**Background**

We supply integrators and builders of sorting and palletizing machines, who put our equipment into their own lines. They need a floor-mounted four-axis palletizing arm, delivered with a pneumatic claw that picks stones from a coal belt. Some will replace the claw with their own tools. They move the arm by fork-lift truck and fix their own cables to it.

**Goals**

- Carry 110 kg, tool included, at 2.4 m from the base axis.
- Keep the tool pointing straight down within 0.5° everywhere.
- Serve every direction round the base, and turn the tool at least 270° each way.
- Swing at 130°/s, turn the tool at 350°/s and lift at 2 m/s at mid-reach.
- Grip stones of 5 kg, 150 mm across. The claw yields at least 30 mm if it strikes the belt, stays shut if air or current fails, and reports open, empty or holding.
- Work three shifts in coal dust, with no greasing of the arm's pivots between overhauls.

**Constraints**

- 500 a year, at a works cost of €22,000 without the cabinet.
- At most 1,200 kg.
- Floor plate: eight M20 threads at (±265, ±200) and (±200, ±265) mm, and 20 mm pins at (252, 252) and (−252, −252).
- Tool face to ISO 9409-1-125-6-M10.
- Existing cabinet: three 200 V servo axes of 32 A (80 A peak), one of 11 A (31 A peak), and 24 V. Its leads end in size 48 B and 16 B plugs. Air is 6 bar in a 6 mm hose.
- ISO 10218-1, behind an interlocked fence. Mechanical stops must hold base, lower arm and forearm at full speed and load.
- The maker has sheet-metal, welding, turning, milling, grinding, gear-cutting and assembly shops. Outside suppliers offer forgings, castings, mouldings, extrusions, heat treatment, coating and electronics.

The designer's answer:

**What 110 kg at 2.4 m asks for**

The payload weighs 1,079 N. I set the shoulder 300 mm out from the base axis, with a 950 mm lower arm, a 1,000 mm forearm and the tool axis 210 mm beyond the wrist pivot. At the elbow's straightest allowed angle of 159°, both arms lie about 10.5° off level. The reach is then 300 + 934 + 983 + 210 = 2,427 mm.

Three cases size the arm: holding the load at full reach, peak acceleration, and running into an end stop at full speed.

**Where the forearm's motor sits**

The obvious layout puts motor and reducer at the elbow. They weigh 29 and 55 kg, which adds 84 × 9.81 × 0.93 = 770 N·m at the shoulder. The elbow's torque also reacts on the lower arm, so the shoulder drive would hold over 5,000 N·m. A motor that suits the cabinet gives 4,360 there.

So both drives sit on the shoulder axis, facing each other. The far one turns a 420 mm crank, and a rod carries its motion to a 420 mm tail on the forearm. With weight and payload at full reach, I estimate 2,900 N·m on the lower arm's drive and 1,700 on the crank's.

**Keeping the tool plumb with four servo axes**

A motor at the wrist could level the tool, but the cabinet has no fifth axis. Two more parallelograms do it instead. One runs from a turret bracket to a bellcrank at the elbow, the other from there to a horn on the wrist. Their rods are 950 and 1,000 mm, like the arms beside them, so with true bore distances only elastic give tilts the tool.

**Torque, axis by axis**

The three large axes share one 30 N·m, 4,000 rpm servo. The two shoulder drives share a reducer size, and one shoulder plate serves both sides. The cost aim decides this: fewer variants to buy, cast and stock. Rated torque is motor torque × ratio × 0.8, capped by the reducer.

| Axis | Ratio | Rated, N·m | Peak, N·m | Speed |
|---|---|---|---|---|
| Base | 165 | 3,100 | 7,800 | 145°/s |
| Lower arm | 182 | 4,360 | 10,500 | 130°/s |
| Crank | 156 | 3,700 | 9,000 | 140°/s |
| Tool | 56.8 | 360 | 1,000 | 420°/s |

The base drive holds no weight; it accelerates. The payload's inertia is 110 × 2.43² = 650 kg·m², and I estimate 1,500 in all, so peak torque reaches full speed in about half a second. For the tool, a 600 × 400 mm load of 110 kg has 4.8 kg·m², and 360 N·m brings it to speed in 0.1 s.

The base reducer's own bearings take the tipping moment. Their rating must be confirmed with the supplier.

**Forces in the links**

At an elbow angle of 19° the rod pulls hardest: 9,000 / (0.42 × sin 19°) = 66 kN. Its 34 × 36 mm waist buckles at about 200 kN. The rod runs 88 mm beside the crank's web, so the web is 56 mm thick; it sees roughly 105 MPa from that offset, and some 30 from the pull itself.

The slim upper levelling rod is 24 × 22 mm. In ductile iron it buckles at about 32 kN, against an estimated push of 19. In aluminium that section would fail at 13 kN. Bellcrank, wrist housing and lower levelling rod are A356 aluminium, to keep moving weight down.

**More than one turn, and still a hard stop**

A fixed block 43 mm wide and a lug 36 mm wide, meeting 312 mm from the axis, would cost 15° and leave 345°. So the turret carries a hanging dog, which the base's lug pushes aside against a cheek. That allows ±185°. In a crash the 25 mm S355 dog bends at about 90 kN and is replaced. The payload alone brings ½ × 650 × 2.53² = 2.1 kJ. I estimate 4.8 kJ in all, against some 5.5 kJ that the dog should absorb as it hardens; a crash test must show it.

Six urethane buffers stop the lower arm, the crank and the elbow; the tool axis has only software limits. Those of crank and elbow each take ½ × 3.2 kN/mm × 25² = 1 kJ, against an estimated 0.5 from the forearm. The lower arm brings 0.95 kJ, which would leave no reserve for the scatter in urethane's hardness, and its hub leaves no room for wider buffers. Its two are therefore harder, with 4.5 kN/mm: they take 1.4 kJ, and still 0.98 if they come out 30% soft. If they come out 30% stiff, they push with 105 kN. I estimate 140 MPa in the arm's lug and 130 in the turret's post, and ductile iron yields at 250 or more.

The forearm may drop to 117° below the horizontal. From 120°, a crash would press the upper levelling rod against the bellcrank after some 18 mm of the crank's buffer. Now the rod stays about 5 mm clear through the full 25 mm. This costs 46 mm of reach back toward the base.

**Castings at 500 a year**

Welding hollow arms costs hours on every piece. A €10,000 pattern costs €20 an arm in the first year. Large pieces are therefore sand castings, with 1.5° of draft and 3 mm of stock on most machined faces. The forearm's windows carry its core, and its walls are 9 mm. Elbow, nose and tail are bored in one set-up.

Pins and shafts are turned 42CrMo4, gears hobbed 16MnCr5, guards and brackets folded sheet. Caps are turned aluminium, since these quantities don't repay a die.

**Pivots and gear cases in coal dust**

Every undriven pivot of the arm and its links has tapered roller bearings behind lip seals and no grease nipple. Gear cases take grease on one side and release it on the other. The motors' seals are FKM: a 65 mm track at 4,000 rpm runs at 14 m/s.

**A claw that yields, grips and reports**

One central cylinder would compete with the sprung stem for the middle. Each jaw instead has its own 32 mm cylinder, which gives 480 N at 6 bar. The levers turn that into 143 N at the tips when open and 99 N when shut. A 5 kg stone at full reach and swing pulls with 5 × 2.43 × 2.53² = 78 N, and hooked tips close under it. Coal falls through 22 mm gaps between the tines.

The stem slides 40 mm against its spring. A non-return valve holds the air, and a valve without current shuts the claw. The cylinders thus stay at 6 bar after the supply is shut off, so a button on the non-return valve's elbow vents them by hand. Two switches on each cylinder tell the three states apart.

**Cables through turning joints**

Ten lines rise through a 70 mm tube on the base axis. They are free for 0.6 m, so 185° twists them by 310° a metre; robot cable for 360° is chosen. The wrist's harness runs in a sleeve along the arms, with a bow at shoulder and elbow, and crosses the wrist pivot on its axis. Claw hoses and sensor lead pass down a 24 mm tube in the tool reducer.

**Building and servicing it**

Base, reducer and turret come first. Crank and lower arm hang in a fixture while their reducers enter through the turret's cheeks. Forearm, wrist, levelling links, harness and claw follow. With the air shut off and the claw vented, it comes off with one plug, two hoses and six screws. The lower arm has M8 bosses for users' cables.

Two fork pockets of 160 × 80 × 8 mm hollow section are screwed to M12 pads on the turret. They take forks of up to 125 × 50 mm, from the rear. Doubled for jolts, the weight puts 880 N·m on each pocket. In the transport pose the centre of gravity lies 208 mm ahead of the rear pads and 66 mm behind the front ones, so the front ones take 76% of it: about 12 kN on each of their screws and 340 MPa in the S355 wall, which yields at 355. A reserve of 4% is too thin for an estimated load, so the pockets need a thicker wall before release.

For transport the lower arm leans 12° back and the forearm points 50° down, both held by their brakes. I estimate the centre of gravity 180 mm ahead of the base axis and 660 mm above the floor. That is about 110 mm behind the pockets' front ends and 120 mm behind the foot's front edge, so the arm tips neither on the forks nor on a level floor.

**Check against the brief**

- Reach: met, 2,427 mm.
- Payload: to be tested. The estimated holding torques are within the drives' ratings, but the base bearings' rating is unconfirmed.
- Plumb tool: to be tested. I estimate 0.36° at worst, with full load and the lower arm fully back.
- Travel: met, 370° at the base and ±360° at the tool.
- Speed: met, 145°/s, 420°/s and 2.4 m/s of lift with the forearm level.
- Mass: met, 1,115 kg with the claw and the fork pockets.
- Claw: travel (40 mm), signals and shutting without current are met; grip and air-holding are to be tested.
- Dust and greasing interval: to be tested.
- Three shifts: not shown. Fatigue of the crank's web and the life of bearings and reducers must be worked out for the duty cycle.
- Floor plate: met, with eight 24 mm holes for the M20 screws and two 20 mm pin holes at the given places.
- Tool face: met, with six M10 threads on 125 mm, an 80 mm recess and a 10 mm pin hole.
- Cabinet and air: met. The motors take 32 A (80 A peak) and 11 A (31 A peak); the sockets are 48 B and 16 B, and the inlet fits a 6 mm hose.
- Cable fixings: met, with M8 threads on the lower arm.
- Fork-lift: to be tested. By estimate the arm balances on its pockets in the transport pose; a trial lift must confirm it, once the pockets' wall is thicker.
- Stops and ISO 10218-1: to be tested and assessed.
- Cost: not costed. Bought parts, castings and shop hours must be added up against the €22,000. Shared drives, sand castings and repeated pins serve it.

One gap stays open: the drive rod's lower eye passes the base motor by only about 3 mm. The casting tolerances must be summed against that, and the forearm's upper limit lowered by some 5° if they use it up, since the bearings leave no width to take off the eye.

I accept these weak spots. Replacing the tail pin needs a C-frame press. The claw's vent button is one more joint that may leak. The fork pockets add cost and 20 kg, and will add more with the thicker wall that a hard jolt calls for. The claw can use only a fraction of the arm's 110 kg.

design.py (build123d, millimetres) builds the pieces and their assembly, and ends with product, the parts list, where each made piece names the folder of its shop programs. Its other words: bodies: what moves as one, the first standing still; joins: how the copies of a body hold; joints: a tree, each at 0 in the pose drawn; stops: copies that meet at the end of a range; loops: pins that close a linkage; couples: gears, screws, belts and cables; followers: pushed along until they touch; springs: their two ends; cables: drawn only; order: each copy with the way it comes from, and how far; show: about six seconds of the product at work; stands: false if it is held, hung or bolted down; mounted: what a wall, door or bench holds; pushed: stays until it is moved on; yearly: how many are made in a year; spec: the ratings, loads, sizes and flows of such a product; drives: what moves each axis; tools: tool points with their payload. Part 1 of 5:

FILE: design.py
"""Four-axis palletizing arm, 110 kg payload and 2.4 m reach, with a pneumatic rock claw.

Base and turret are modelled in the product's frame. Every other link lies in its own XY plane,
with its first pivot at the origin, X along the link and +Z toward the near side of the robot.
"""
import math
from collections import defaultdict
from contextlib import contextmanager
from functools import cache
from typing import NamedTuple

from build123d import *


# ---------------------------------------------------------------- main sizes
SHOULDER = (300, 720)           # J2 and J3, out from J1 and above the floor
LOWER_ARM = 950
FOREARM = 1000
CRANK = 420                     # also the forearm's tail
BRACKET = (330, 150)            # lower levelling loop: length, angle
HORN = (272, 40)                # upper levelling loop: length, angle
WRIST_OUT = 210                 # wrist pivot to J4
WRIST_DROP = 250                # wrist pivot to the face of the tool flange

ARM_ANGLE, FOREARM_ANGLE, CLAW_ANGLE = 102, 1, -75
J1_LIMIT = 185
ARM_LIMITS = (10, 135)          # above the forward horizontal
FOREARM_LIMITS = (-117, 20)     # likewise; lower down, a crash would press the upper levelling rod against the bellcrank
ELBOW_LIMITS = (19, 159)        # between the two arms, so that the drive loop never folds flat
OVERRUN, CRANK_OVERRUN = 1.5, 0.5       # degrees from a software limit to its buffer

DRAFT = 1.5
STOCK = 3                       # machining stock on castings
SLOPE = math.tan(math.radians(DRAFT))

# ISO metric coarse threads and ISO 4762 heads: pitch, clearance hole, head diameter, key size
METRIC = {3: (0.5, 3.4, 5.5, 2.5), 4: (0.7, 4.5, 7, 3), 5: (0.8, 5.5, 8.5, 4), 6: (1, 6.6, 10, 5), 8: (1.25, 9, 13, 6),
          10: (1.5, 11, 16, 8), 12: (1.75, 13.5, 18, 10), 16: (2, 17.5, 24, 14), 20: (2.5, 22, 30, 17)}
TAP_DRILL = {3: 2.5, 4: 3.3, 5: 4.2, 6: 5, 8: 6.8, 10: 8.5, 12: 10.2, 16: 14, 20: 17.5}
GREASE_PITCH, RAM_PITCH = 1, 1.25       # M10 fine, to DIN 71412 and ISO 4395
PORT, PORT_PITCH = 9.73, 0.907          # G1/8
CORD, CORD_GROOVE = 3, (4, 2.4)         # O-rings, squeezed by a fifth; width and depth of their grooves
FLIP = Rot(180, 0, 0)
ON_BASE = (Align.CENTER, Align.CENTER, Align.MIN)


# ---------------------------------------------------------------- drawing aids
def polar(radius, angle, centre=(0, 0)):
    return centre[0] + radius * math.cos(math.radians(angle)), centre[1] + radius * math.sin(math.radians(angle))


def bolt_circle(count, diameter, start=0):
    return [polar(diameter / 2, start + k * 360 / count) for k in range(count)]


def grid(width, height, centre=(0, 0)):
    return [(centre[0] + i * width / 2, centre[1] + k * height / 2) for i, k in ((1, 1), (-1, 1), (-1, -1), (1, -1))]


def level(z, at=(0, 0), looks=1):
    """The plane at height z that looks up (1) or down (-1)."""
    return Plane((*at, z), x_dir=(1, 0, 0), z_dir=(0, 0, looks))


def flank(y, at=(0, 0), looks=-1):
    """The upright plane through (x, z) = at that looks to the near (-1) or the far (1) side."""
    return Plane((at[0], y, at[1]), x_dir=(1, 0, 0), z_dir=(0, looks, 0))


def radial(radius, angle, z, centre=(0, 0)):
    """The upright plane that looks outward from the centre at that angle."""
    return Plane((*polar(radius, angle, centre), z), x_dir=(0, 0, 1), z_dir=(*polar(1, angle), 0))


def belt(circles, inset=0):
    """The face inside a belt that runs anticlockwise round circles (x, y, r); a negative r makes a hollow."""
    circles = [(Vector(x, y), r - inset) for x, y, r in circles]
    spans = []
    for (a, ra), (b, rb) in zip(circles, circles[1:] + circles[:1]):
        heading = math.atan2((b - a).Y, (b - a).X) + math.asin((ra - rb) / (b - a).length)
        out = Vector(math.sin(heading), -math.cos(heading))
        spans.append((a + out * ra, b + out * rb))
    with BuildSketch() as sketch:
        with BuildLine():
            for (start, end), (following, _) in zip(spans, spans[1:] + spans[:1]):
                Line(start, end)
                TangentArc(end, following, tangent=end - start)
        make_face()
    return sketch.face()


def rounded(corners, inset=0):
    """The face inside anticlockwise corners (x, y, radius)."""
    circles = []
    for before, (x, y, r), after in zip(corners[-1:] + corners[:-1], corners, corners[1:] + corners[:1]):
        corner = Vector(x, y)
        back, on = (Vector(*before[:2]) - corner).normalized(), (Vector(*after[:2]) - corner).normalized()
        centre = corner + (back + on) * (r / on.cross(back).length)
        circles.append((centre.X, centre.Y, math.copysign(r, on.cross(back).Z)))
    return belt(circles, inset)


def oblong(x0, y0, x1, y1, r):
    return rounded([(x0, y0, r), (x1, y0, r), (x1, y1, r), (x0, y1, r)])


def plaque(width, height, r, grow=0):
    return oblong(-width / 2 - grow, -height / 2 - grow, width / 2 + grow, height / 2 + grow, r)


def disc(diameter, at=(0, 0)):
    return Face(Wire.make_circle(diameter / 2, level(0, at)))


def prism(outline, z0, z1, plane=Plane.XY):
    return Solid.extrude(plane.offset(z0) * outline, plane.z_dir * (z1 - z0))


def slab(outline, z0, z1, parting, edge=0, plane=Plane.XY):
    """A cast slab from z0 to z1: full size at the parting, drafted away from it, its far edges rounded."""
    with BuildPart() as part:
        ends = [z for z in (z0, z1) if z != parting]
        for z in ends:
            extrude(Pos(0, 0, parting) * (outline if z > parting else -outline), abs(z - parting), taper=DRAFT)
        if edge:
            fillet([e for e in part.edges() if any(abs(e.center().Z - z) < 0.001 for z in ends)], edge)
    return plane * part.solid()


def turned(profile, plane=Plane.XY):
    """The solid of a profile [(r, z), ...] about the plane's Z axis."""
    with BuildPart() as part:
        with BuildSketch(Plane(plane.location * Plane.XZ.location)):
            with BuildLine():
                Polyline(*profile, close=True)
            make_face()
        revolve(axis=Axis(plane.origin, plane.z_dir))
    return part.part


def boss(plane, diameter, height, blend, sink=2):
    """A drafted boss that stands on the plane and is blended into it."""
    r = diameter / 2
    foot = r + height * SLOPE
    with BuildPart() as part:
        with BuildSketch(Plane(plane.location * Plane.XZ.location)) as section:
            Polygon((0, -sink), (foot + blend + 1, -sink), (foot + blend + 1, -0.2), (foot, -0.2), (r, height), (0, height), align=None)
            fillet(section.vertices().sort_by_distance((foot, -0.2, 0))[0], blend)
        revolve(axis=Axis(plane.origin, plane.z_dir))
    return part.part


def dish(plane, floor, blend):
    """A round recess in a casting: its floor, of that diameter, lies in the plane and is blended into its wall."""
    return slab(disc(floor + 2 * blend), 0, blend + 1, blend + 1, blend, plane)


# ---------------------------------------------------------------- machined features
class Facing(NamedTuple):
    """A round machined face in the plane `at`, from the diameter `inner` out to d."""
    name: str
    at: Plane
    d: float
    inner: float = 0
    stock: float = STOCK
    reach: float = 0        # how far it lies under a bore that the tool comes through

    def solids(self):
        return [prism(disc(self.d), 0, self.stock + 1, self.at)]


class Pad(NamedTuple):
    """A flat machined pad, open at both ends of its length."""
    name: str
    at: Plane
    length: float
    width: float
    stock: float = STOCK

    def solids(self):
        return [prism(Face.make_rect(self.length, self.width), 0, self.stock + 1, self.at)]


class Spigot(NamedTuple):
    """A spigot that stands on the plane `at`, and the flange face round it."""
    name: str
    at: Plane
    d: float
    height: float
    flange: float

    def solids(self):
        r, top = self.d / 2, self.height
        return [turned([(r, 0), (self.flange / 2, 0), (self.flange / 2, top + 1), (r - 2, top + 1), (r, top - 1)], self.at)]


class Seat(NamedTuple):
    """An H7 bore whose mouth lies in the plane `at`, opened from a cored hole, with a lead-in of that length and angle."""
    name: str
    at: Plane
    d: float
    depth: float
    cored: float = 0
    lead: float = 1
    taper: float = 45

    def solids(self):
        r = self.d / 2
        mouth = [(r, -self.lead), (r + (self.lead + 0.2) * math.tan(math.radians(self.taper)), 0.2)] if self.lead else [(r, 0.2)]
        return [turned([(0, -self.depth), (r, -self.depth), *mouth, (0, 0.2)], self.at)]


class Groove(NamedTuple):
    """The groove in the plane `at` for an O-ring of that bore."""
    name: str
    at: Plane
    bore: float

    def solids(self):
        width, depth = CORD_GROOVE
        return [turned(grid(width, depth + 0.2, ((self.bore + CORD) / 2, 0.1 - depth / 2)), self.at)]


class Holes(NamedTuple):
    """Like holes in the plane `at`: drilled to d, then tapped, reamed or counterbored (diameter, depth)."""
    name: str
    at: Plane
    spots: list
    d: float
    depth: float
    tap: tuple = None
    counterbore: tuple = None
    reamed: bool = False
    through: bool = False
    pitch: float = None
    point: float = 0.18     # length of the drill's point, as a share of d: 0.18 at 140 degrees, 0.3 at 118

    def places(self, lift=0):
        return [self.at.location * Pos(x, y, lift) for x, y in self.spots]

    def solids(self):
        r = self.d / 2
        wide, deep = self.tap or self.counterbore or (self.d, self.depth)
        steps = [(r, -self.depth), (r, -deep), (wide / 2, -deep)] if deep < self.depth else [(wide / 2, -self.depth)]
        tool = turned([(0, -self.depth - self.point * self.d), *steps, (wide / 2, 1), (0, 1)]).solid()
        return [place * tool for place in self.places()]

    def threads(self):
        size, depth = self.tap
        return [thread(size, a.position, b.position, pitch=self.pitch) for a, b in zip(self.places(), self.places(-depth))]


def thread(size, start, end, male=False, pitch=None):
    return {"male": male, "d": size, "pitch": pitch or METRIC[size][0], "from": list(start), "to": list(end)}


def tapped(name, at, spots, size, depth, through=False, fine=None):
    drill, pitch = (round(size - fine, 1), fine) if fine else (TAP_DRILL[size], METRIC[size][0])
    return Holes(name, at, spots, drill, depth if through else depth + 3 * pitch, tap=(size, depth), through=through, pitch=pitch)


def clip_hole(origin, looks, heading, name="harness clip"):
    """For the screw of a cable clip; the harness runs along `heading`."""
    return tapped(name, Plane(origin, x_dir=heading, z_dir=looks), [(0, 0)], 6, 11)


def clear(name, at, spots, size, depth, sunk=0):
    _, hole, head, _ = METRIC[size]
    return Holes(name, at, spots, hole, depth, counterbore=(head + (2 if size > 6 else 1), sunk) if sunk else None, through=True)


def reamed(name, at, spots, d, depth):
    """H7, right through."""
    return Holes(name, at, spots, d, depth + 1, reamed=True, through=True)


def dowel_hole(name, at, spot, depth):
    """Blind, H7, for a dowel of 10 that stands `depth` in it."""
    return Holes(name, at, [spot], 10, depth + 2, reamed=True)


def grease_port(name, at, depth):
    """M10 x 1, and the way behind it."""
    return tapped(name, at, [(0, 0)], 10, 12, fine=GREASE_PITCH)._replace(depth=depth)


def zero_mark(at):
    """One of two dimples that face each other where an axis is mastered. They tell the motor's turn; its encoder knows the angle within that turn."""
    return Holes("zero mark", at, [(0, 0)], 4, 2, point=0.3)


def machine(features):
    """Takes the features out of the part that is being built."""
    for feature in features:
        add(feature.solids(), mode=Mode.SUBTRACT, clean=False)


def pick(features, name):
    return next(feature for feature in features if feature.name == name)


# ---------------------------------------------------------------- drives: sizes that several pieces share
class Servo(NamedTuple):
    """An AC servo motor. Its flange face is z = 0, its body lies along +z, its sockets look along -y."""
    flats: float
    flange: float
    flange_thick: float
    spigot: float
    bolt_circle: float
    bolt: int
    length: float
    cap: float
    encoder: tuple
    shaft: tuple
    key: tuple
    bearing: tuple
    plug: tuple         # coupling thread, diameter, height of the outlet, length of the outlet

    def bolts(self, turn=0):
        return bolt_circle(4, self.bolt_circle, 45 + turn)

    def outline(self):
        with BuildSketch() as sketch:
            Rectangle(self.flange, self.flange)
            Circle(self.bolt_circle / 2 + self.bolt + 1, mode=Mode.INTERSECT)
        return sketch.face()


MAIN_MOTOR = Servo(174, 190, 18, 114.3, 200, 12, 242, 16, (88, 32), (32, 58), (10, 8, 40), (35, 72, 17), (36, 42, 22, 62))
WRIST_MOTOR = Servo(108, 110, 12, 95, 130, 8, 152, 12, (70, 22), (19, 25), (6, 6, 16), (20, 47, 14), (20, 32, 26, 55))

# J1: hollow cycloidal reducer of the RV-320C size behind one spur stage
DECK, TURRET_FOOT, TURRET_FLOOR, PEDESTAL_TOP = 185, 300, 360, 480
J1_MODULE, J1_PINION, J1_WHEEL, J1_REDUCER = 2.5, 22, 102, 35.6
J1_MOTOR_BEARING, J1_MOTOR_TURN = 253, -35
J1_MOTOR = polar(J1_MODULE * (J1_PINION + J1_WHEEL) / 2, J1_MOTOR_BEARING)
J1_CARRIER, J1_PILOT, J1_FLANGE, J1_PILOT_PLAY = 330, 384, 440, 0.04      # both pilots are ground to h7, and sit in H7
J1_PILOT_HIGH = 20      # it has centred the turret 6 before the centre gear's bearing meets its seat
GEAR_BEARING, GEAR_BEARING_PLAY = (100, 125, 13), 0.04      # 61820 in a G7 seat, which leaves the centring to the pilot
J1_CARRIER_BOLTS = bolt_circle(12, 290, 15)
J1_CASE_BOLTS = [polar(206, a) for a in (*range(-45, 46, 15), *range(120, 196, 15))]
J1_CARRIER_DOWEL, J1_CASE_DOWEL, J1_MARK = polar(145, 90), polar(206, 90), 210
J1_GREASE_WAYS, J1_DRAIN_Z = bolt_circle(3, 280), 160
TUBE_D, TUBE_BORE, TUBE_FLANGE, TUBE_BOLTS = 80, 70, 124, bolt_circle(4, 108, 45)
TUBE_SEAL, TUBE_SEAL_DEPTH = (TUBE_D, 100, 10), 12
HARNESS_PLATE_BOLTS = bolt_circle(3, 122, J1_MOTOR_BEARING + 180)
POWER_CABLE = 19
LANES = [(d, polar(22 if d == POWER_CABLE else 26, 36 * k))       # diameter and place of each cable in the tube
         for k, d in enumerate((7, 6, POWER_CABLE, 7, 6, 10, 7, POWER_CABLE, 7, POWER_CABLE))]

# J2 and J3: cycloidal reducers of the RV-500N size; levels are distances from the robot's middle plane
INPUT_MODULE, PLANET_CIRCLE, RING_PINS = 1.5, 108, 52
FIRST_STAGE = {"J2": (16, 56), "J3": (18, 54)}      # teeth of input gear and planets: 182:1 and 156:1 in all
PLATE_FACE, MOTOR_FACE, CHEEK_SIDE, CHEEK_FACE, CARRIER_FACE, CHEEK_INSIDE, HUB_FACE, HUB_BACK = 250, 247, 245, 228, 215, 186, 180, 65
PLATE_D, CHEEK_BORE, CASE_FLANGE, CASE_PILOT, CARRIER_D = 430, 332, 325, 284, 264
PLATE_BOLTS = [polar(195, side + a) for side in (90, 270) for a in range(-75, 76, 25)]
PLATE_DOWEL = 82
CARRIER_BOLTS = [polar(117, side + a) for side in range(0, 360, 90) for a in range(-22, 23, 11)]
CASE_BOLTS = bolt_circle(16, 305, 11.25)
CASE_DOWEL, CARRIER_DOWEL = polar(152.5, 0), polar(117, 135)
# A buffer of 90 Shore A gives 3.2 kN a mm, and takes 1 kJ in 25 mm. J2 brings 0.95 kJ at full speed and load;
# its firm buffers of 95 Shore A give 4.5 kN a mm, take 1.4 kJ, and stop it in 5.5 degrees
BUFFER_D, BUFFER_HIGH, BUFFER_STUD, BUFFER_ROOM = 80, 60, (12, 16), 96
BUFFER_Y, BUFFER_RADIUS, BUFFER_ANGLE = 104, 214, 24        # middle of its face: from the middle plane, from the shoulder, and from the plumb line
HARNESS_D = 21      # over the sleeve of the wrist's harness

# J4: hollow cycloidal reducer behind one spur stage, so that the claw's hoses and leads pass down its axis; levels are distances below the wrist pivot
WRIST_DECK, WRIST_GEAR_ROOM, WRIST_SOLE = 135, 155, 180
J4_MODULE, J4_PINION, J4_WHEEL, J4_REDUCER = 1.5, 33, 67, 28        # 56.8:1 in all
J4_MOTOR_BEARING, J4_MOTOR_TURN = 255, 75
J4_MOTOR = polar(J4_MODULE * (J4_PINION + J4_WHEEL) / 2, J4_MOTOR_BEARING)
J4_PILOT, J4_PILOT_DEPTH, J4_FLANGE, J4_TUBE_BORE, J4_TUBE_SEAL = 160, 12, 190, 24, (30, 47, 7)
J4_CASE_BOLTS = bolt_circle(12, 175, -J4_MOTOR_BEARING)[1:]         # none under the pinion
J4_OUTPUT_BOLTS, J4_OUTPUT_DOWEL = bolt_circle(6, 102, 15), polar(51, 225)
TOOL_FLANGE_D, TOOL_RECESS, TOOL_BOLTS, TOOL_DOWEL = 160, 80, bolt_circle(6, 125), polar(62.5, 30)      # ISO 9409-1-125-6-M10: 160 h8, 80 H7, pin hole 10 H7

# Tapered roller bearings to ISO 355: bore, outside, width, width of the cup
ROD_BEARING, WRIST_BEARING, ELBOW_BEARING = (40, 68, 19, 14.5), (50, 80, 20, 15.5), (65, 100, 23, 17.5)
WRIST_SEAL, ELBOW_SEAL, BELL_SEAL = (56, 80, 8), (72, 100, 10), (72, 90, 8)     # their bores are the largest shoulders that clear the cages
SHIM = 1        # laminated, and peeled at assembly to set the preload
PASS = 0.05     # lets the centre gear slide over the seat of its bearing
KEY_GRIP = 0.03     # a P9 seat is so much narrower than its key

# Each dowel stands beside a pilot, and only clocks what that centres. So it is a diamond pin, relieved toward the pilot and away from it
DOWEL_D, DOWEL_HEAD, DOWEL_LAND, DOWEL_RELIEF = 10, 9.9, 2, 30      # shank, head, width of the head's two lands, angle of its flats
DOWEL_SHANKS = {30: 15, 20: 8}      # whole length: pressed length
DOWEL_GRIP = 0.02                   # the shank is p6 in H7

# Rod ends: a flanged stub pin in a lug, and an eye that stands EYE_GAP off the lug's face
LUG, PIN_SPIGOT, PIN_FLANGE, PIN_FLANGE_THICK, EYE_GAP = 30, 32, 88, 10, 13
EYE_D, EYE_WIDTH, EYE_SHOULDER, EYE_SEAL = 112, 60, 13, (48, 62, 7)
CAGE_ROOM = 4
LUG_RECESS = (80, 10)       # floor and blend, on the back of a lug that lies in a thicker plate
LUG_DISH = (104, 25)        # and on its face, round the pin's flange
PIN_BOLTS, EYE_BOLTS = bolt_circle(8, 70), bolt_circle(4, 86, 45)
CRANK_LUG = EYE_WIDTH / 2 + EYE_GAP
DRIVE_Y = 6     # the drive rod lies so far to the far side, and its eye passes the J1 motor while the crank squeezes its buffer
BELL_NEAR, BELL_FAR, BELL_HUB = 215, 245, 163
HORN_FAR = BELL_NEAR - 2 * EYE_GAP - EYE_WIDTH

# Elbow and wrist: half widths of the forearm's boss, and of the fork inside and outside
ELBOW_BOSS, ELBOW_FORK, ELBOW_SIDE = 85, 90, 150
NOSE_BOSS, WRIST_FORK, WRIST_SIDE = 72, 77, 120
FOREARM_HALF, TAIL_FORK, TAIL_PIN_END = 62, 42, 36
CUP_DEPTH, WRIST_CUP_DEPTH, SEAL_GAP = 15, 8, 3
ELBOW_CAP_BOLTS, WRIST_CAP_BOLTS = bolt_circle(4, 140, 45), bolt_circle(4, 96, 45)


# ================================================================ castings
# Each has a body as the pattern forms it, hollows that cores form, and a list of machined features.
def cast(body, hollows, features):
    with BuildPart() as part:
        add(body)
        for hollow in hollows:
            add(hollow, mode=Mode.SUBTRACT)
        machine(features)
    return part.part


# ---------------------------------------------------------------- base
FOOT, FOOT_THICK, COLLAR_TOP, PANEL_X, PANEL_Z, TUNNEL = 610, 35, 295, -400, 140, 150
TUNNEL_TOP, STOP_LUG_FOOT, STOP_LUG_TOP, STOP_LUG_HALF = 266, 242, COLLAR_TOP, 18
ANCHORS = grid(530, 400) + grid(400, 530)
PANEL = Plane((PANEL_X, 0, PANEL_Z), x_dir=(0, -1, 0), z_dir=(-1, 0, 0))
PANEL_BOLTS = grid(256, 206) + [(0, 103), (0, -103)]
BASE_FEATURES = [
    Pad("sole", level(0, (-50, 0), -1), 740, FOOT + 20),
    Facing("deck", level(DECK + 5), 380, 84),
    Seat("carrier pilot", level(DECK + 5), J1_CARRIER, 5, 84),
    Seat("tube seat", level(DECK), TUBE_FLANGE, 10, 84),
    Groove("carrier seal", level(DECK), 315),
    Groove("tube seal", level(DECK - 10), 90),
    tapped("carrier screws", level(DECK), J1_CARRIER_BOLTS, 16, 30),
    tapped("tube screws", level(DECK - 10), TUBE_BOLTS, 6, 14),
    dowel_hole("carrier dowel", level(DECK), J1_CARRIER_DOWEL, 15),
    Holes("grease drain", level(DECK), J1_GREASE_WAYS[:1], 14, DECK - J1_DRAIN_Z + 6, point=0.3),
    grease_port("grease outlet", radial(251, 0, J1_DRAIN_Z), 108),
    zero_mark(radial(240, J1_MARK, 282)),
    Holes("anchors", level(FOOT_THICK), ANCHORS, 24, FOOT_THICK, counterbore=(44, 2)),
    reamed("locators", level(FOOT_THICK), [(252, 252), (-252, -252)], 20, FOOT_THICK),
    Pad("locating face", Plane((FOOT / 2 - 2, 0, FOOT_THICK / 2), x_dir=(0, 1, 0), z_dir=(1, 0, 0)), FOOT, FOOT_THICK + 10, stock=2),
    Pad("panel face", PANEL, 320, 320),
    tapped("panel screws", PANEL, PANEL_BOLTS, 6, 14),
    *[clip_hole((PANEL_X + TUNNEL, y, 122), (-1, 0, 0), (0, 0, -1), name) for name, y in (("power clip", 68), ("harness clip", -50))],
]


@cache
def base_body():
    with BuildPart() as part:
        add(slab(oblong(PANEL_X + 8, -150, -140, 150, 20), -STOCK, TUNNEL_TOP, -STOCK, 10))        # cable tunnel
        add(prism(disc(468), 100, COLLAR_TOP), mode=Mode.SUBTRACT)
        with BuildSketch(Plane.XZ):                                                         # way for the tip of the swinging stop
            add(rounded([(279, STOP_LUG_FOOT + 2, 6), (334, 280, 2), (231, 280, 2)]))
        revolve(axis=Axis.Z, mode=Mode.SUBTRACT)
        with BuildSketch(Plane.XZ) as section:
            Polygon((0, 0), (272, 0), (268, 50), (244, 180), (240, COLLAR_TOP), (227, COLLAR_TOP), (223, DECK + 2), (188, DECK + 2),
                    (182, DECK + 5 + STOCK), (0, DECK + 5 + STOCK), align=None)
            fillet(section.vertices().sort_by_distance((244, 180, 0))[0], 150)
            fillet(section.vertices().sort_by_distance((223, DECK, 0))[0], 12)
            fillet(section.vertices().group_by(Axis.Y)[-1], 4)
        revolve(axis=Axis.Z)
        add(slab(oblong(-FOOT / 2, -FOOT / 2, FOOT / 2, FOOT / 2, 70), -STOCK, FOOT_THICK, -STOCK, 8))
        fillet(part.edges(Select.NEW), 5)
        add(prism(oblong(-138, -113, 138, 113, 12), -20, STOCK, PANEL))                      # panel flange
        half = STOP_LUG_HALF + (STOP_LUG_TOP - STOP_LUG_FOOT) * SLOPE
        add(slab(oblong(-345, -half, -230, half, 4), STOP_LUG_FOOT, STOP_LUG_TOP, STOP_LUG_FOOT))       # lug that the swinging stop meets; it bears 150 kN
        loft([level(z) * oblong(-25, -out, 25, -232, 3) for z, out in ((165, 245), (COLLAR_TOP - 5, 242))])   # pad on the collar
        loft([level(z) * oblong(236, -half, out, half, 3) for z, out, half in ((120, 252, 17), (178, 250.8, 15))])     # boss of the grease outlet
        for angle in range(45, 360, 90):                                                    # corner ribs
            loft([Rot(0, 0, angle) * level(z) * oblong(228, -half, out, half, 6) for z, out, half in ((30, 322, 13), (200, 246, 8))])
    return part.part


def base_hollows():
    with BuildPart() as part:
        with BuildSketch(Plane.XZ) as section:
            Polygon((0, -40), (246, -40), (247, -STOCK), (244, 50), (222, 140), (43, 140), (42, 230), (0, 230), align=None)
            fillet(section.vertices().sort_by_distance((222, 140, 0))[0], 20)
        revolve(axis=Axis.Z)
        add(prism(oblong(-117, -92, 117, 92, 20), -TUNNEL, 40, PANEL))
        add(prism(oblong(-110, -106, 110, -35, 20), -260, -100, PANEL))
    return [part.part]


def make_base():
    return cast(base_body(), base_hollows(), BASE_FEATURES)


# ---------------------------------------------------------------- turret
TURRET_R, TURRET_WALL, GEAR_ROOM_TOP, TURRET_HUB_TOP = 260, 22, 345, 376
FEED_RIB, FEED_RIB_HIGH, FEED_RIB_END = 36, 14, 208       # on the floor; it feeds the hub from the heavy rim as the casting freezes
BRACKET_PIN = polar(*BRACKET, SHOULDER)
CHEEK_WINDOW = (140, 462, 200, 524)
LIFT_X, LIFT_Z, LIFT_PROUD = (-28, 246), 357, 17
LIFT_PADS = [((x, LIFT_Z), LIFT_PROUD) for x in LIFT_X]       # middle, and how far each stands proud
TURRET_OUTLINE = [(-290, 301, 11), (196, 350, 60), (272, 352, 20), (*SHOULDER, 220), (134, 670, 65), (-21, 530, -90), (-17, 458, -50),
                  (-124, 378, 30), (-200, 399, -30), (-290, 358, 11)]
RAMP_FOOT, RAMP_TOP = (268, 366), (346, 470)          # inside of the front wall
RAMP = Plane((RAMP_FOOT[0], 0, RAMP_FOOT[1]), x_dir=(3, 0, 4), z_dir=(-4, 0, 3))
POSTS = [Plane((x, 0, z), x_dir=(0, 1, 0), z_dir=(side * along, 0, rise)).offset(-BUFFER_HIGH)       # front and rear faces of the two buffer posts
         for side in (1, -1) for (x, z), (along, rise) in [(polar(BUFFER_RADIUS, side * BUFFER_ANGLE - 90, SHOULDER), polar(1, BUFFER_ANGLE))]]
POST_STUDS = [(-BUFFER_Y, 0), (BUFFER_Y, 0)]
WINDOW_BOSS = (165, 450)

# The stop of J1 hangs on the turret's front wall, with X down the slope. The base's lug swings it aside against one of two cheeks,
# so that J1 turns more than once round; its weight brings it back
# A cheek backs only its first 70, and the lug meets it 105 further out. In a crash it bends there, and stops arm and drive before it slips off the lug.
DOG_WALL, DOG_BOSS, DOG_BACKED, DOG_CHEEK = 52, 88, 70, 44
DOG = Plane(RAMP.from_local_coords((140, 0, -DOG_WALL)), x_dir=-RAMP.x_dir, z_dir=-RAMP.z_dir)
DOG_LENGTH, DOG_HUB, DOG_TAPER, DOG_THICK, DOG_PLAY, DOG_PIN, DOG_PIN_SEAT = 224, 40, 6, 25, 0.5, 40, 36


def dog_swing(angle):
    """How far the stop has swung when J1 stands at that angle; the top edge of the lug then lies on its flank."""
    pivot = DOG.from_local_coords((0, 0, DOG_PLAY + DOG_THICK))
    down = (STOP_LUG_TOP - pivot.Z) / DOG.x_dir.Z
    past = math.radians(angle - 180)
    across = (pivot.X + down * DOG.x_dir.X) * math.tan(past) + STOP_LUG_HALF / math.cos(past)
    return math.degrees(math.atan2(across, down) + math.asin(DOG_HUB / math.hypot(across, down))) - DOG_TAPER


DOG_SWING = round(dog_swing(J1_LIMIT + OVERRUN), 1)


def cheek_features(side):
    face = flank(side * CHEEK_FACE, SHOULDER, side)
    return [Facing("plate face", face, PLATE_D + 2, CHEEK_BORE - 2 * STOCK),
            Seat("plate bore", face, CHEEK_BORE, CHEEK_FACE - CHEEK_INSIDE + 1, CHEEK_BORE - 2 * STOCK),
            tapped("plate screws", face, PLATE_BOLTS, 12, 26),
            dowel_hole("plate dowel", face, polar(195, PLATE_DOWEL), DOWEL_SHANKS[30])]


def lug_features(face):
    return [Facing("pin face", face, 104),
            Seat("pin bore", face, PIN_SPIGOT, LUG + 1),
            tapped("pin screws", face, PIN_BOLTS, 6, LUG + 1, through=True)]


TURRET_FEATURES = [
    Facing("foot", level(TURRET_FOOT, looks=-1), 650, 370),
    Seat("reducer pilot", level(TURRET_FOOT, looks=-1), J1_PILOT, J1_PILOT_HIGH + 1, 372),
    Seat("gear bearing", level(GEAR_ROOM_TOP, looks=-1), GEAR_BEARING[1] + GEAR_BEARING_PLAY, GEAR_BEARING[2], 92),
    Seat("relief over the inner ring", level(GEAR_ROOM_TOP + GEAR_BEARING[2], looks=-1), 119, 1, 92, lead=0),
    Seat("tube seal", level(TURRET_HUB_TOP), TUBE_SEAL[1], TUBE_SEAL_DEPTH, 92, lead=2, taper=30),
    dowel_hole("case dowel", level(TURRET_FOOT, J1_CASE_DOWEL, -1), (0, 0), 15),
    zero_mark(radial(TURRET_R, J1_MARK, 316)),
    clear("case screws", level(TURRET_FLOOR), J1_CASE_BOLTS, 16, TURRET_FLOOR - TURRET_FOOT, sunk=5),
    Facing("motor face", level(PEDESTAL_TOP, J1_MOTOR), 227, 76),
    Seat("motor pilot", level(PEDESTAL_TOP, J1_MOTOR), MAIN_MOTOR.spigot, 8, 76),
    Seat("pinion seal", level(PEDESTAL_TOP - 8, J1_MOTOR), 85, 16, 76),
    tapped("motor screws", level(PEDESTAL_TOP, J1_MOTOR), MAIN_MOTOR.bolts(J1_MOTOR_TURN), 12, 20, through=True),
    grease_port("grease inlet", radial(61, 165, PEDESTAL_TOP - 38, J1_MOTOR), 26),      # just under the pinion's seal; the outlet is in the base
    tapped("harness pillars", level(TURRET_HUB_TOP), HARNESS_PLATE_BOLTS, 6, 10),
    clip_hole(RAMP.from_local_coords((55, -21)), RAMP.z_dir, RAMP.x_dir),
    *cheek_features(-1), *cheek_features(1),
    *lug_features(flank(BELL_FAR, BRACKET_PIN, 1)),
    *[tapped("fork lift pads", flank(side * (CHEEK_SIDE + proud), at, side), [(-26, 0), (0, 0), (26, 0)], 12, 16)
      for side in (-1, 1) for at, proud in LIFT_PADS],
    tapped("stop pad", flank(-222, SHOULDER), [polar(238, a) for a in range(58, 74, 5)], 10, 18),
    *[tapped("buffers", post, POST_STUDS, BUFFER_STUD[0], 20) for post in POSTS],
    reamed("stop pin", DOG, [(0, 0)], DOG_PIN_SEAT, DOG_WALL),
    *[tapped("window boss", flank(side * (CHEEK_SIDE + 6), WINDOW_BOSS, side), [(0, 0)], 6, 11) for side in (-1, 1)],
]


@cache
def turret_body():
    """The outside of the tub and its cheeks."""
    recess = belt([(*SHOULDER, 219), (*polar(227, -64, SHOULDER), -6), (*polar(330, -58, SHOULDER), 10), (620, 1040, 10), (-20, 1040, 10),
                   (*polar(330, 201, SHOULDER), 10), (*polar(227, 207, SHOULDER), -6)])
    with BuildPart() as part:
        add(slab(belt(TURRET_OUTLINE), -260, 260, 0, plane=Plane.XZ))
        with BuildSketch(Plane.XY.offset(200)) as plan:
            Circle(TURRET_R)
            Rectangle(600, 2 * TURRET_R, align=(Align.MIN, Align.CENTER))
            Rectangle(1400, 2 * CHEEK_SIDE, mode=Mode.INTERSECT)
            fillet(plan.vertices().filter_by(lambda v: v.X < 0 and abs(v.Y) > 200), 150)
        extrude(amount=800, mode=Mode.INTERSECT)
        fillet(part.edges().filter_by(lambda e: abs(e.center().Y) > 1 and plan.face().outer_wire().distance_to((e.center().X, e.center().Y, 0)) < 0.01), 7)
        split(bisect_by=level(TURRET_FOOT - STOCK))
        for side in (-1, 1):
            add(slab(recess, *sorted((side * (CHEEK_FACE + STOCK), side * 250)), side * 250, plane=Plane.XZ), mode=Mode.SUBTRACT)
            add(slab(disc(20, WINDOW_BOSS), *sorted((side * 232, side * (CHEEK_SIDE + 6))), side * 232, 2, Plane.XZ))
            for at, proud in LIFT_PADS:
                low, high = sorted((side * 232, side * (CHEEK_SIDE + proud)))
                add(slab(Pos(*at) * oblong(-46, -20, 46, 20, 6), low, high, side * 232, 2, Plane.XZ))
    return part.part


def turret_hollows():
    inside = TURRET_R - TURRET_WALL
    with BuildPart() as tub:
        with BuildSketch(Plane.XY.offset(TURRET_FLOOR)) as plan:
            Circle(inside)
            Rectangle(2 * inside + 20, 2 * (CHEEK_SIDE - TURRET_WALL), mode=Mode.INTERSECT)
            with Locations((30, 0)):
                Rectangle(300, 600, align=(Align.MIN, Align.CENTER), mode=Mode.SUBTRACT)
            Polygon((30, TURRET_WALL - CHEEK_SIDE), (95, -CHEEK_INSIDE), (240, -CHEEK_INSIDE), (240, CHEEK_INSIDE), (95, CHEEK_INSIDE),
                    (30, CHEEK_SIDE - TURRET_WALL), align=None)
            fillet(plan.vertices().filter_by(lambda v: v.X < 200 and abs(v.Y) > 100), 60)
        extrude(amount=640)
        fillet(tub.edges().group_by(Axis.Z)[0], 4)
        add(prism(rounded([(225, RAMP_FOOT[1], 5), (*RAMP_FOOT, 15), (*RAMP_TOP, 10), (600, RAMP_TOP[1], 5), (600, 990, 5), (225, 990, 5)]),
                  -CHEEK_INSIDE, CHEEK_INSIDE, Plane.XZ))
        add(prism(disc(CHEEK_BORE - 2 * STOCK, SHOULDER), -275, 275, Plane.XZ))
        add(prism(oblong(*CHEEK_WINDOW, 22), -275, 275, Plane.XZ))
        add([prism(disc(BUFFER_ROOM, at), 0, 2 * BUFFER_HIGH, POSTS[0]) for at in POST_STUDS])
    with BuildPart() as gear_room:
        with Locations((0, 0, 250)):
            Cylinder(188, GEAR_ROOM_TOP - 250, align=ON_BASE)
        fillet(gear_room.edges().group_by(Axis.Z)[-1], 4)
    return [tub.part, gear_room.part]


def turret_inside():
    """What stands in the tub: motor pedestal, hub with its rib, buffer posts, levelling bracket and stop pad; and the seat of the swinging stop."""
    with BuildPart() as part:
        add(boss(level(TURRET_FLOOR, J1_MOTOR), 120, PEDESTAL_TOP - TURRET_FLOOR - 10, 8))
        add(Pos(*J1_MOTOR) * Rot(0, 0, J1_MOTOR_TURN) * prism(MAIN_MOTOR.outline(), PEDESTAL_TOP - 20, PEDESTAL_TOP + STOCK))
        add(boss(level(TURRET_FLOOR), 146, TURRET_HUB_TOP - TURRET_FLOOR, 8))
        add(slab(oblong(-FEED_RIB / 2, 0, FEED_RIB / 2, FEED_RIB_END, 12), TURRET_FLOOR - 2, TURRET_FLOOR + FEED_RIB_HIGH, TURRET_FLOOR - 2, 4))
        toe, tip = (POSTS[0].from_local_coords((0, v)) for v in (-BUFFER_ROOM / 2 - 4, BUFFER_D / 2 + 3))
        head = rounded([(toe.X, toe.Z, 3), (tip.X, tip.Z, 3), *[(2 * SHOULDER[0] - p.X, p.Z, 3) for p in (tip, toe)], (322, 422, 3)])
        for y in (-BUFFER_Y, BUFFER_Y):
            add(prism(head, y - BUFFER_D / 2, y + BUFFER_D / 2, Plane.XZ))
            add(prism(rounded([(232, 355, 2), (270, 355, 2), (345, 458, 2), (252, 458, 2)]), y - 16, y + 16, Plane.XZ))       # buttress
        bracket = belt([(*BRACKET_PIN, 57), (48, 750, 50), (115, 610, 30), (200, 890, 30), (112, 1023, -100)])
        with BuildPart() as lug:
            add(slab(bracket, -BELL_FAR + 2, -BELL_NEAR - 3, -230, 5, Plane.XZ))
            add(prism(disc(PLATE_D + 5, SHOULDER), -260, -CHEEK_FACE - STOCK + 1, Plane.XZ), mode=Mode.SUBTRACT)
            add(prism(disc(380, SHOULDER), -260, -200, Plane.XZ), mode=Mode.SUBTRACT)
            add(slab(disc(96, BRACKET_PIN), -BELL_FAR - STOCK, -BELL_NEAR, -230, 2, Plane.XZ))
            add(slab(belt([(122, 905, 12), (150, 850, 12), (185, 895, 12)]), -222, -196, -222, 5, Plane.XZ))        # rib to the cheek
        pad = Pos(*SHOULDER) * rounded([(126, 162, 5), (145, 206, 5), (96, 239, 8), (62, 239, 5), (29, 203, 5)])
        add(prism(pad, CHEEK_INSIDE + 2, 222, Plane.XZ))
        add(prism(belt([(0, 0, DOG_BOSS / 2), (40, 0, DOG_BOSS / 2)]), 1 - DOG_WALL, -10, DOG))
        add(prism(belt([(0, 0, DOG_BOSS / 2 + 1), (0, -74, 20), (47, -90, 20), (78, 0, 20), (47, 90, 20), (0, 74, 20)]), -30, 0, DOG))
        for side in (-1, 1):
            cheek = Pos(0, side * (DOG_HUB + DOG_CHEEK / 2)) * oblong(12, -DOG_CHEEK / 2, DOG_BACKED + 15, DOG_CHEEK / 2, 15)
            add(prism(Rot(0, 0, side * (DOG_SWING - DOG_TAPER)) * cheek, -10, DOG_THICK + DOG_PLAY, DOG))
    return part.part


def make_turret():
    with BuildPart() as part:
        add(cast(turret_body(), turret_hollows(), []))
        add(turret_inside())
        add(turret_bores(), mode=Mode.SUBTRACT)
        machine(TURRET_FEATURES)
    return part.part


def turret_bores():
    return [prism(disc(92), 330, 400), prism(disc(76, J1_MOTOR), 320, 500)]


# ---------------------------------------------------------------- shoulder plate; z = 0 lies on the cheek
PLATE_TOP, PLATE_MOTOR, PLATE_CARRIER = PLATE_FACE - CHEEK_FACE, MOTOR_FACE - CHEEK_FACE, CARRIER_FACE - CHEEK_FACE
PLATE_SPIGOT = 16       # its end is faced, and clears the heads of the turning case screws by 2
PLATE_WAY, PLATE_WAY_ANGLE, PLATE_WAY_Z = 95, 33, 9
ARM_MARK = 62.5         # the marks meet with the lower arm upright
PLATE_FEATURES = [
    Facing("spigot's end", level(-PLATE_SPIGOT, looks=-1), CHEEK_BORE + 10, 140, stock=2),
    Spigot("spigot", level(0, looks=-1), CHEEK_BORE - 0.15, PLATE_SPIGOT, PLATE_D + 4),
    Seat("carrier pilot", level(-PLATE_SPIGOT, looks=-1), CARRIER_D, PLATE_SPIGOT + PLATE_CARRIER, 146),
    Groove("carrier seal", level(PLATE_CARRIER, looks=-1), 208),
    Seat("motor face", level(PLATE_TOP), 284, PLATE_TOP - PLATE_MOTOR, 62),
    Seat("motor pilot", level(PLATE_MOTOR), MAIN_MOTOR.spigot, 8, 62),
    Seat("input seal", level(PLATE_MOTOR - 8), 72, 14, 62),
    clear("plate screws", level(PLATE_TOP), PLATE_BOLTS, 12, PLATE_TOP, sunk=10),
    clear("carrier screws", level(PLATE_MOTOR), CARRIER_BOLTS, 12, PLATE_MOTOR - PLATE_CARRIER),
    tapped("motor screws", level(PLATE_MOTOR), MAIN_MOTOR.bolts(), 12, 20),
    tapped("spare holes", level(PLATE_TOP), [polar(195, side + a) for side in (0, 180) for a in (-7.5, 0, 7.5)], 10, 13),
    reamed("dowel", level(PLATE_TOP), [polar(195, PLATE_DOWEL)], 10, PLATE_TOP),
    dowel_hole("carrier dowel", level(PLATE_CARRIER, CARRIER_DOWEL, -1), (0, 0), 15),
    Holes("grease way", level(PLATE_CARRIER, polar(PLATE_WAY, PLATE_WAY_ANGLE), -1), [(0, 0)], 9, PLATE_WAY_Z - PLATE_CARRIER + 4),
    zero_mark(level(PLATE_TOP, polar(207, 90 + ARM_MARK))),
    grease_port("grease outlet", radial(PLATE_D / 2, PLATE_WAY_ANGLE, PLATE_WAY_Z), PLATE_D / 2 - PLATE_WAY),     # the inlet is in the hub, beyond the reducer
]


@cache
def shoulder_plate_body():
    with BuildPart() as part:
        add(slab(disc(PLATE_D), -STOCK, PLATE_TOP, -STOCK, 4))
        add(slab(disc(CHEEK_BORE + 2 * STOCK), -PLATE_SPIGOT - 2, -STOCK, -STOCK, 4))
        add(slab(disc(150), -PLATE_SPIGOT - 3, -8, -PLATE_SPIGOT - 3, 4), mode=Mode.SUBTRACT)       # grease room
        for middle, half in ((0, 20), (99, 22), (180, 20), (279, 22)):                                  # sunk lands round the screws
            land = belt([(*polar(186, middle - half), 7), (*polar(240, middle - half), 7), (*polar(240, middle + half), 7), (*polar(186, middle + half), 7), (0, 0, -178)])
            add(prism(land, PLATE_TOP - 1.5, PLATE_TOP + 1), mode=Mode.SUBTRACT)
    return part.part


def shoulder_plate_hollows():
    return [slab(disc(64), -45, 50, -STOCK)]


def make_shoulder_plate():
    return cast(shoulder_plate_body(), shoulder_plate_hollows(), PLATE_FEATURES)


# ---------------------------------------------------------------- lower arm and crank
HUB_R, HUB_ROOM, ARM_WALL, ARM_PARTING = 170, 276, 11, 126
CROTCH = Pos(678, 83) * Rot(0, 0, -8)       # the fork's floor falls toward the front, to clear the folded forearm
ARM_OUTLINE = [(0, 0, HUB_R), (330, 680, 850), (LOWER_ARM, 0, 83), (300, 196, -120)]
ARM_PLAN = [(-400, HUB_BACK, 20), (60, HUB_BACK, 120), (215, -50, 120), (380, -50, 400), (680, -ELBOW_SIDE + 2, 400), (1200, -ELBOW_SIDE + 2, 20),
            (1200, ELBOW_SIDE - 2, 20), (-400, ELBOW_SIDE - 2, 20)]
ARM_WINDOW = (345, 15, 480, 100)        # in the back of the arm: x0, z0, x1, z1
ARM_LEDGE = 72                          # face that carries the clip under it
ARM_BOSSES = [flank(y, (x, z), 1) for x, y, z in ((378, 87, ARM_PARTING), (850, 91, ARM_PARTING), (850, 86, -110))]     # on its back, for the user's cables
ARM_CLAMP, CLAMP_BOLTS = flank(90, (732, 107), 1), [(-18, 0), (18, 0)]
ARM_PAD = flank(89, (688, -92), 1)      # spare seat on the far side of its back
STUD_PAD, STUD_PAD_THICK = 26, 22       # a buffer's seat is as thin as the wall, but for this pad from rib to rib, which takes its stud
ELBOW_OVERRUN, ELBOW_SQUEEZE = 0.5, 2.5     # degrees from a limit of the elbow to its buffer, and on into the front one
NOSE_R, BELLY_ANGLE, BELLY_PAD = 57, -98, 430       # the forearm's nose, the way that its underside looks, and from the nose to where that is thickened
BELLY = Plane((*polar(BELLY_PAD, BELLY_ANGLE - 90, polar(NOSE_R, BELLY_ANGLE, (FOREARM, 0))), 0), x_dir=(0, 0, 1), z_dir=(*polar(1, BELLY_ANGLE), 0))
# Two buffers on the lower arm stop the forearm itself, which brings 0.5 kJ at full speed and load. The front one meets its underside 565 from the elbow
# and stops it in 1.8 degrees; the rear one meets the drive rod's eye in its tail, 420 from the elbow, and stops it in 3.2 degrees
FRONT_SEAT = Plane(Pos(LOWER_ARM, 0, 5) * Rot(0, 0, ELBOW_LIMITS[0] - ELBOW_OVERRUN - 180) * BELLY.offset(BUFFER_HIGH).location * FLIP)
REAR_SEAT = Plane(Pos(*polar(CRANK, ELBOW_LIMITS[1] + ELBOW_OVERRUN, (LOWER_ARM, 0))) * flank(-EYE_D / 2 - BUFFER_HIGH, (-4, 0), 1).location)


def arm_dents(grow=0):
    """Room for the drive rod's eye and shank, and for the forearm and its tail, while the elbow squeezes a buffer; and for the buffers"""
    eye = disc(EYE_D + 14 + 2 * grow, polar(CRANK, ELBOW_LIMITS[0] - ELBOW_OVERRUN - ELBOW_SQUEEZE))
    shank = oblong(60, 90 - grow, 290, 240, 20)
    forearm = rounded([(110, -260, 10), (800, -260, 10), (800, -123, 10), (670, -104, 200), (110, -181, 10)], -grow)
    tail = rounded([(400, 95, 10), (530, 50, 60), (760, 60, 10), (760, 150, 10), (400, 150, 10)], -grow)
    half = BUFFER_ROOM / 2 + grow
    return [*[slab(outline, low - grow, high + grow, low - grow, 4 + grow)
              for outline, low, high in ((eye, -160, 48), (shank, -160, 26), (forearm, -160, 68), (tail, -68, 68))],
            *[slab(outline, -grow, BUFFER_HIGH, BUFFER_HIGH, 4 + grow, seat)
              for outline, seat in ((oblong(-160, -half, half, half, 30), FRONT_SEAT), (disc(2 * half), REAR_SEAT))]]


def hub_features(side):
    face = level(side * HUB_FACE, looks=side)
    return [Facing("reducer face", face, 460 if side > 0 else 350, HUB_ROOM),
            Seat("reducer pilot", face, CASE_PILOT, 22, HUB_ROOM - 2),
            tapped("case screws", face, CASE_BOLTS, 12, 25),
            dowel_hole("case dowel", face, CASE_DOWEL, 15),
            tapped("grease inlet", level(side * HUB_BACK, looks=-side), [(-60, 0)], 10, 15, through=True, fine=GREASE_PITCH)]


def stop_lugs(limits, overrun):
    """Outlines of the two lugs that meet the buffers just past the limits of a link's angle."""
    corners = [(0, -130, 3), (0, -BUFFER_RADIUS - 28, 5), (28, -BUFFER_RADIUS - 18, 8), (68, -125, 3)]
    return [Rot(0, 0, BUFFER_ANGLE + overrun - limits[0]) * rounded(corners),
            Rot(0, 0, -BUFFER_ANGLE - overrun - limits[1]) * rounded([(-x, y, r) for x, y, r in corners[::-1]])]


def fork_features(at, outside, cup_depth, bearing, seal, bolts, face_d):
    """Both ears of a fork: a seat for bearing and seal, which stops on its floor, and a face and screws for the cap.
    No boring head spans the fork, so the second seat is bored with the casting centred on an expanding plug in the first."""
    features = []
    for side in (1, -1):
        face = level(side * outside, at, side)
        features += [Facing("cap face", face, face_d, bearing[1] - 8, stock=2 * STOCK),
                     Seat("bearing seat", face, bearing[1], cup_depth + bearing[2] + SEAL_GAP + seal[2], bearing[1] - 8),
                     tapped("cap screws", face, bolts, 6, 14)]
    return features

ARM_FEATURES = [
    *hub_features(1),
    *fork_features((LOWER_ARM, 0), ELBOW_SIDE, CUP_DEPTH, ELBOW_BEARING, ELBOW_SEAL, ELBOW_CAP_BOLTS, 176),
    tapped("stop pad", level(HUB_FACE - 4), [polar(268, a) for a in range(-32, -16, 5)], 10, 18),
    clip_hole((0, 141, HUB_BACK), (0, 0, -1), polar(1, 50)),
    clip_hole((262, 99, ARM_LEDGE), (0, 0, -1), polar(1, 160), "window clip"),
    *[tapped("buffer", seat, [(0, 0)], BUFFER_STUD[0], STUD_PAD_THICK, through=True) for seat in (FRONT_SEAT, REAR_SEAT)],
    *[tapped("cable boss", at, [(0, 0)], 8, 12) for at in ARM_BOSSES],
    tapped("clamp screws", ARM_CLAMP, CLAMP_BOLTS, 8, 12),
    zero_mark(level(HUB_FACE - 4, polar(234, ARM_MARK))),
    zero_mark(radial(84.5, 0, ELBOW_FORK + 8, (LOWER_ARM, 0))),
]


@cache
def lower_arm_body():
    with BuildPart() as part:
        add(slab(belt(ARM_OUTLINE), -200, 200, ARM_PARTING))
        plan = prism(rounded(ARM_PLAN), -300, 300, Plane.XZ)
        add(plan, mode=Mode.INTERSECT)
        fillet(part.edges().filter_by(lambda e: plan.shell().distance_to(e.center()) < 0.01 and abs((e @ 0).Y - (e @ 1).Y) < 100 + 1e3 * abs((e @ 0).X - e.center().X)), 20)
        add(arm_dents(), mode=Mode.SUBTRACT)
        add(slab(disc(2 * HUB_R + 2), ARM_PARTING - 4, HUB_FACE + STOCK, ARM_PARTING, 2))
        with BuildPart():                                                                   # rim of the hub, from one stop lug to the other
            add(slab(disc(450), ARM_PARTING, HUB_FACE + STOCK, ARM_PARTING, 6))
            split(bisect_by=Plane((0, 0, ARM_PARTING), z_dir=(*polar(1, 90 - sum(ARM_LIMITS) / 2), -SLOPE)))
        add(slab(disc(171, (LOWER_ARM, 0)), -ELBOW_SIDE - STOCK, ELBOW_SIDE + STOCK, ARM_PARTING, 5))
        pad = rounded([(*polar(r, a), 6) for r, a in ((200, -44), (284, -35), (289, -24), (286, -14), (240, -4), (240, 10), (238, 24), (200, 30))])
        add(slab(pad, ARM_PARTING, HUB_FACE - 4, ARM_PARTING, 3))                           # seat of an optional stop
        pad = rounded([(*polar(r, a), 6) for r, a in ((205, 46), (241, 55), (243, 65), (241, 74), (205, 74))])
        add(slab(pad, ARM_PARTING, HUB_FACE - 4, ARM_PARTING, 3))                           # zero mark
        for lug in stop_lugs(ARM_LIMITS, OVERRUN):
            add(slab(lug, HUB_BACK + 1, BUFFER_Y + BUFFER_D / 2 - 2, ARM_PARTING))
        add(slab(rounded([(205, 60, 4), (278, 60, 4), (278, 127, 5), (205, 97, 4)]), ARM_LEDGE, ARM_PARTING + 5, ARM_PARTING, 3))
        add(prism(plaque(72, 32, 6), -12, 0, ARM_CLAMP))
        add(prism(plaque(50, 26, 5), -22, 0, ARM_PAD))
        for at in ARM_BOSSES:
            add(turned([(0, -18), (17, -18), (13, 0), (0, 0)], at))
    return part.part


def hub_room(side):
    with BuildPart() as part:
        with Locations(level(side * (HUB_BACK + 15), looks=side)):
            Cylinder(HUB_ROOM / 2, 140, align=ON_BASE)
        fillet(part.edges().filter_by(GeomType.CIRCLE).sort_by(lambda e: abs(e.center().Z))[0], 6)
    return part.part


def lower_arm_hollows():
    with BuildPart() as room:
        add(slab(belt(ARM_OUTLINE, ARM_WALL), -200, 200, ARM_PARTING))
        plan = prism(rounded(ARM_PLAN, ARM_WALL), -300, 300, Plane.XZ)
        add(plan, mode=Mode.INTERSECT)
        fillet(room.edges().filter_by(lambda e: plan.shell().distance_to(e.center()) < 0.01 and abs((e @ 0).Y - (e @ 1).Y) < 100 + 1e3 * abs((e @ 0).X - e.center().X)), 10)
        add(arm_dents(ARM_WALL), mode=Mode.SUBTRACT)
        add(prism(disc(2 * HUB_R + 4), HUB_BACK, 200), mode=Mode.SUBTRACT)
        add(prism(disc(176, (LOWER_ARM, 0)), -200, 200), mode=Mode.SUBTRACT)
        with BuildPart(mode=Mode.SUBTRACT):                                                 # wall under the fork, with a cable way
            add(CROTCH * prism(oblong(-ARM_WALL, -170, 45, 170, 3), -100, 300, Plane.XZ))
            add(CROTCH * prism(oblong(-135, 0, -40, 88, 20), -30, 60, Plane.YZ), mode=Mode.SUBTRACT)
        for side in (-1, 1):                                                                # ribs under the buffers' seats
            add(prism(Pos(40, side * 20) * plaque(220, ARM_WALL, 3), -55, 0, FRONT_SEAT), mode=Mode.SUBTRACT)
            add(prism(Pos(side * 24, 0) * plaque(ARM_WALL, 70, 5), -180, 0, REAR_SEAT), mode=Mode.SUBTRACT)
        for outline, seat in ((plaque(STUD_PAD, 40, 3), FRONT_SEAT), (plaque(48, STUD_PAD, 3), REAR_SEAT)):
            add(prism(outline, -STUD_PAD_THICK, 0, seat), mode=Mode.SUBTRACT)
        with BuildPart():
            add(CROTCH * prism(oblong(0, -ELBOW_FORK, 600, ELBOW_FORK, 40), -150, 300, Plane.XZ))
            add(prism(oblong(600, -150, 1090, 110, 5), -100, 100), mode=Mode.INTERSECT)
        add(prism(disc(ELBOW_BEARING[1] - 8, (LOWER_ARM, 0)), -180, 180))
        add(prism(oblong(*ARM_WINDOW, 35), -110, -35, Plane.XZ))
    return [room.part, hub_room(1)]


def make_lower_arm():
    return cast(lower_arm_body(), lower_arm_hollows(), ARM_FEATURES)


# The drive rod pulls 88 beside the middle of the web. With the elbow at its limit that bends the neck by 40 MPa at rated torque and 100 at peak.
CRANK_PARTING, CRANK_WEB = -78, 56
CRANK_BACK = HUB_BACK + 1 + CRANK_WEB
CRANK_FACE = DRIVE_Y + CRANK_LUG
CRANK_PIN_SEAT, CRANK_EYE = 55, 81        # its pin is pressed right through it
CRANK_FEATURES = [*hub_features(-1),
                  Facing("pin face", level(-CRANK_FACE, (CRANK, 0)), 110, CRANK_PIN_SEAT - 2 * STOCK),
                  Seat("pin bore", level(-CRANK_FACE, (CRANK, 0)), CRANK_PIN_SEAT, CRANK_EYE + 1, CRANK_PIN_SEAT - 2 * STOCK),
                  Facing("nut face", level(-CRANK_FACE - CRANK_EYE, (CRANK, 0), -1), 96, CRANK_PIN_SEAT - 2 * STOCK),
                  tapped("screws of the assembly fixture", level(-HUB_BACK - 1), [(240, 0), (310, 0)], 12, 20)]


@cache
def crank_body():
    with BuildPart() as part:
        add(slab(belt([(0, 0, 140), (335, -552, -500), (CRANK, 0, 56), (335, 552, -500)]), -CRANK_BACK, -HUB_BACK - 1, CRANK_PARTING, 6))
        add(slab(disc(2 * HUB_R + 2), -HUB_FACE - STOCK, -HUB_BACK, CRANK_PARTING, 4))
        fillet(part.edges(Select.NEW), 5)
        add(slab(disc(102, (CRANK, 0)), CRANK_PARTING, -CRANK_FACE + STOCK, CRANK_PARTING, 2))
        add(slab(disc(88, (CRANK, 0)), -CRANK_FACE - CRANK_EYE - STOCK, CRANK_PARTING, CRANK_PARTING, 2))
        for lug in stop_lugs([180 + a for a in FOREARM_LIMITS], CRANK_OVERRUN):
            add(slab(lug, 2 - BUFFER_Y - BUFFER_D / 2, -HUB_BACK - 2, CRANK_PARTING))
    return part.part


def crank_hollows():
    return [hub_room(-1), prism(disc(CRANK_PIN_SEAT - 2 * STOCK, (CRANK, 0)), -CRANK_FACE - CRANK_EYE - 25, -CRANK_FACE + 25)]


def make_crank():
    return cast(crank_body(), crank_hollows(), CRANK_FEATURES)


# ---------------------------------------------------------------- forearm
FOREARM_WALL = 9
FOREARM_OUTLINE = [(-CRANK, 0, 61), (-185, -198, -200), (-138, -62, -60), (0, 0, 80), (150, -58, -60), (205, 123, 120), (350, -168, -200),
                   (FOREARM, 0, NOSE_R), (225, -405, 600), (15, -24, 220)]
FOREARM_WINDOWS = [[(-282, 56, 20), (-256, 44, 26), (-228, 40, 20), (-230, 73, 22), (-268, 66, 20)],
                   [(-138, 96, 27), (-90, 114, 24), (-92, 129, 24), (-144, 112, 24)],
                   [(137, 38, 11), (207, 38, 11), (207, 56, 11), (137, 56, 11)],
                   [(398, 105, 29), (480, 90, 29)],
                   [(656, 57, 29), (754, 39, 29)]]
FOREARM_CLAMPS = [level(FOREARM_HALF, (173, 80)), Plane((430, 50, -FOREARM_HALF), x_dir=polar(1, -10), z_dir=(0, 0, -1))]
# The bores of elbow and nose are roughed from both sides; then each is bored right through in one pass, and both in one set-up with the tail's.
FOREARM_FEATURES = [
    *[feature for side in (1, -1) for feature in (
        Facing("elbow boss", level(side * ELBOW_BOSS, looks=side), 130, 56),
        Facing("nose boss", level(side * NOSE_BOSS, (FOREARM, 0), side), 100, 42),
        Seat("elbow bore", level(side * ELBOW_BOSS, looks=side), ELBOW_BEARING[0], ELBOW_BOSS + 1, 56),
        Seat("nose bore", level(side * NOSE_BOSS, (FOREARM, 0), side), WRIST_BEARING[0], NOSE_BOSS + 1, 42))],
    Facing("tail pin face", level(-FOREARM_HALF - 1, (-CRANK, 0), -1), PIN_FLANGE + 8),
    Facing("tail sleeve face", level(TAIL_FORK - 1, (-CRANK, 0), -1), EYE_SEAL[0] - 1, stock=2, reach=108),
    Seat("tail far bore", level(-FOREARM_HALF - 1, (-CRANK, 0), -1), EYE_SEAL[0], 23),
    Seat("tail near bore", level(FOREARM_HALF, (-CRANK, 0)), TAIL_PIN_END, 24),
    tapped("tail pin screws", level(-FOREARM_HALF - 1, (-CRANK, 0), -1), PIN_BOLTS, 6, 21, through=True),
    *[tapped("clamp screws", at, CLAMP_BOLTS, 8, FOREARM_WALL + 1, through=True) for at in FOREARM_CLAMPS],
    clip_hole((820, -10, -FOREARM_HALF), (0, 0, -1), polar(1, 175))._replace(depth=11, through=True),
    tapped("spare hole", level(FOREARM_HALF), [(-88, -10)], 8, FOREARM_WALL + 1, through=True),
    zero_mark(level(FOREARM_HALF, (0, 92))),        # meets the mark on the lower arm's ear with the elbow square
]


@cache
def forearm_body():
    with BuildPart() as part:
        add(slab(belt(FOREARM_OUTLINE), -FOREARM_HALF, FOREARM_HALF, 0, 12))
        for side in (1, -1):
            add(turned([(0, -14), (77, -14), (62, ELBOW_BOSS + STOCK - FOREARM_HALF), (0, ELBOW_BOSS + STOCK - FOREARM_HALF)], level(side * FOREARM_HALF, looks=side)))
            add(turned([(0, -14), (54, -14), (48, NOSE_BOSS + STOCK - FOREARM_HALF), (0, NOSE_BOSS + STOCK - FOREARM_HALF)], level(side * FOREARM_HALF, (FOREARM, 0), side)))
        add(slab(oblong(232, 36, 258, 76, 4), FOREARM_HALF - 6, FOREARM_HALF + 2, FOREARM_HALF - 6))       # pad beside the small window
        for x, top in ((36, 200), (180, 200), (296, 195)):                                  # seats for the user's equipment
            add(slab(oblong(x - 18, top - 15, x + 18, top, 4), -40, 40, 0))
    return part.part
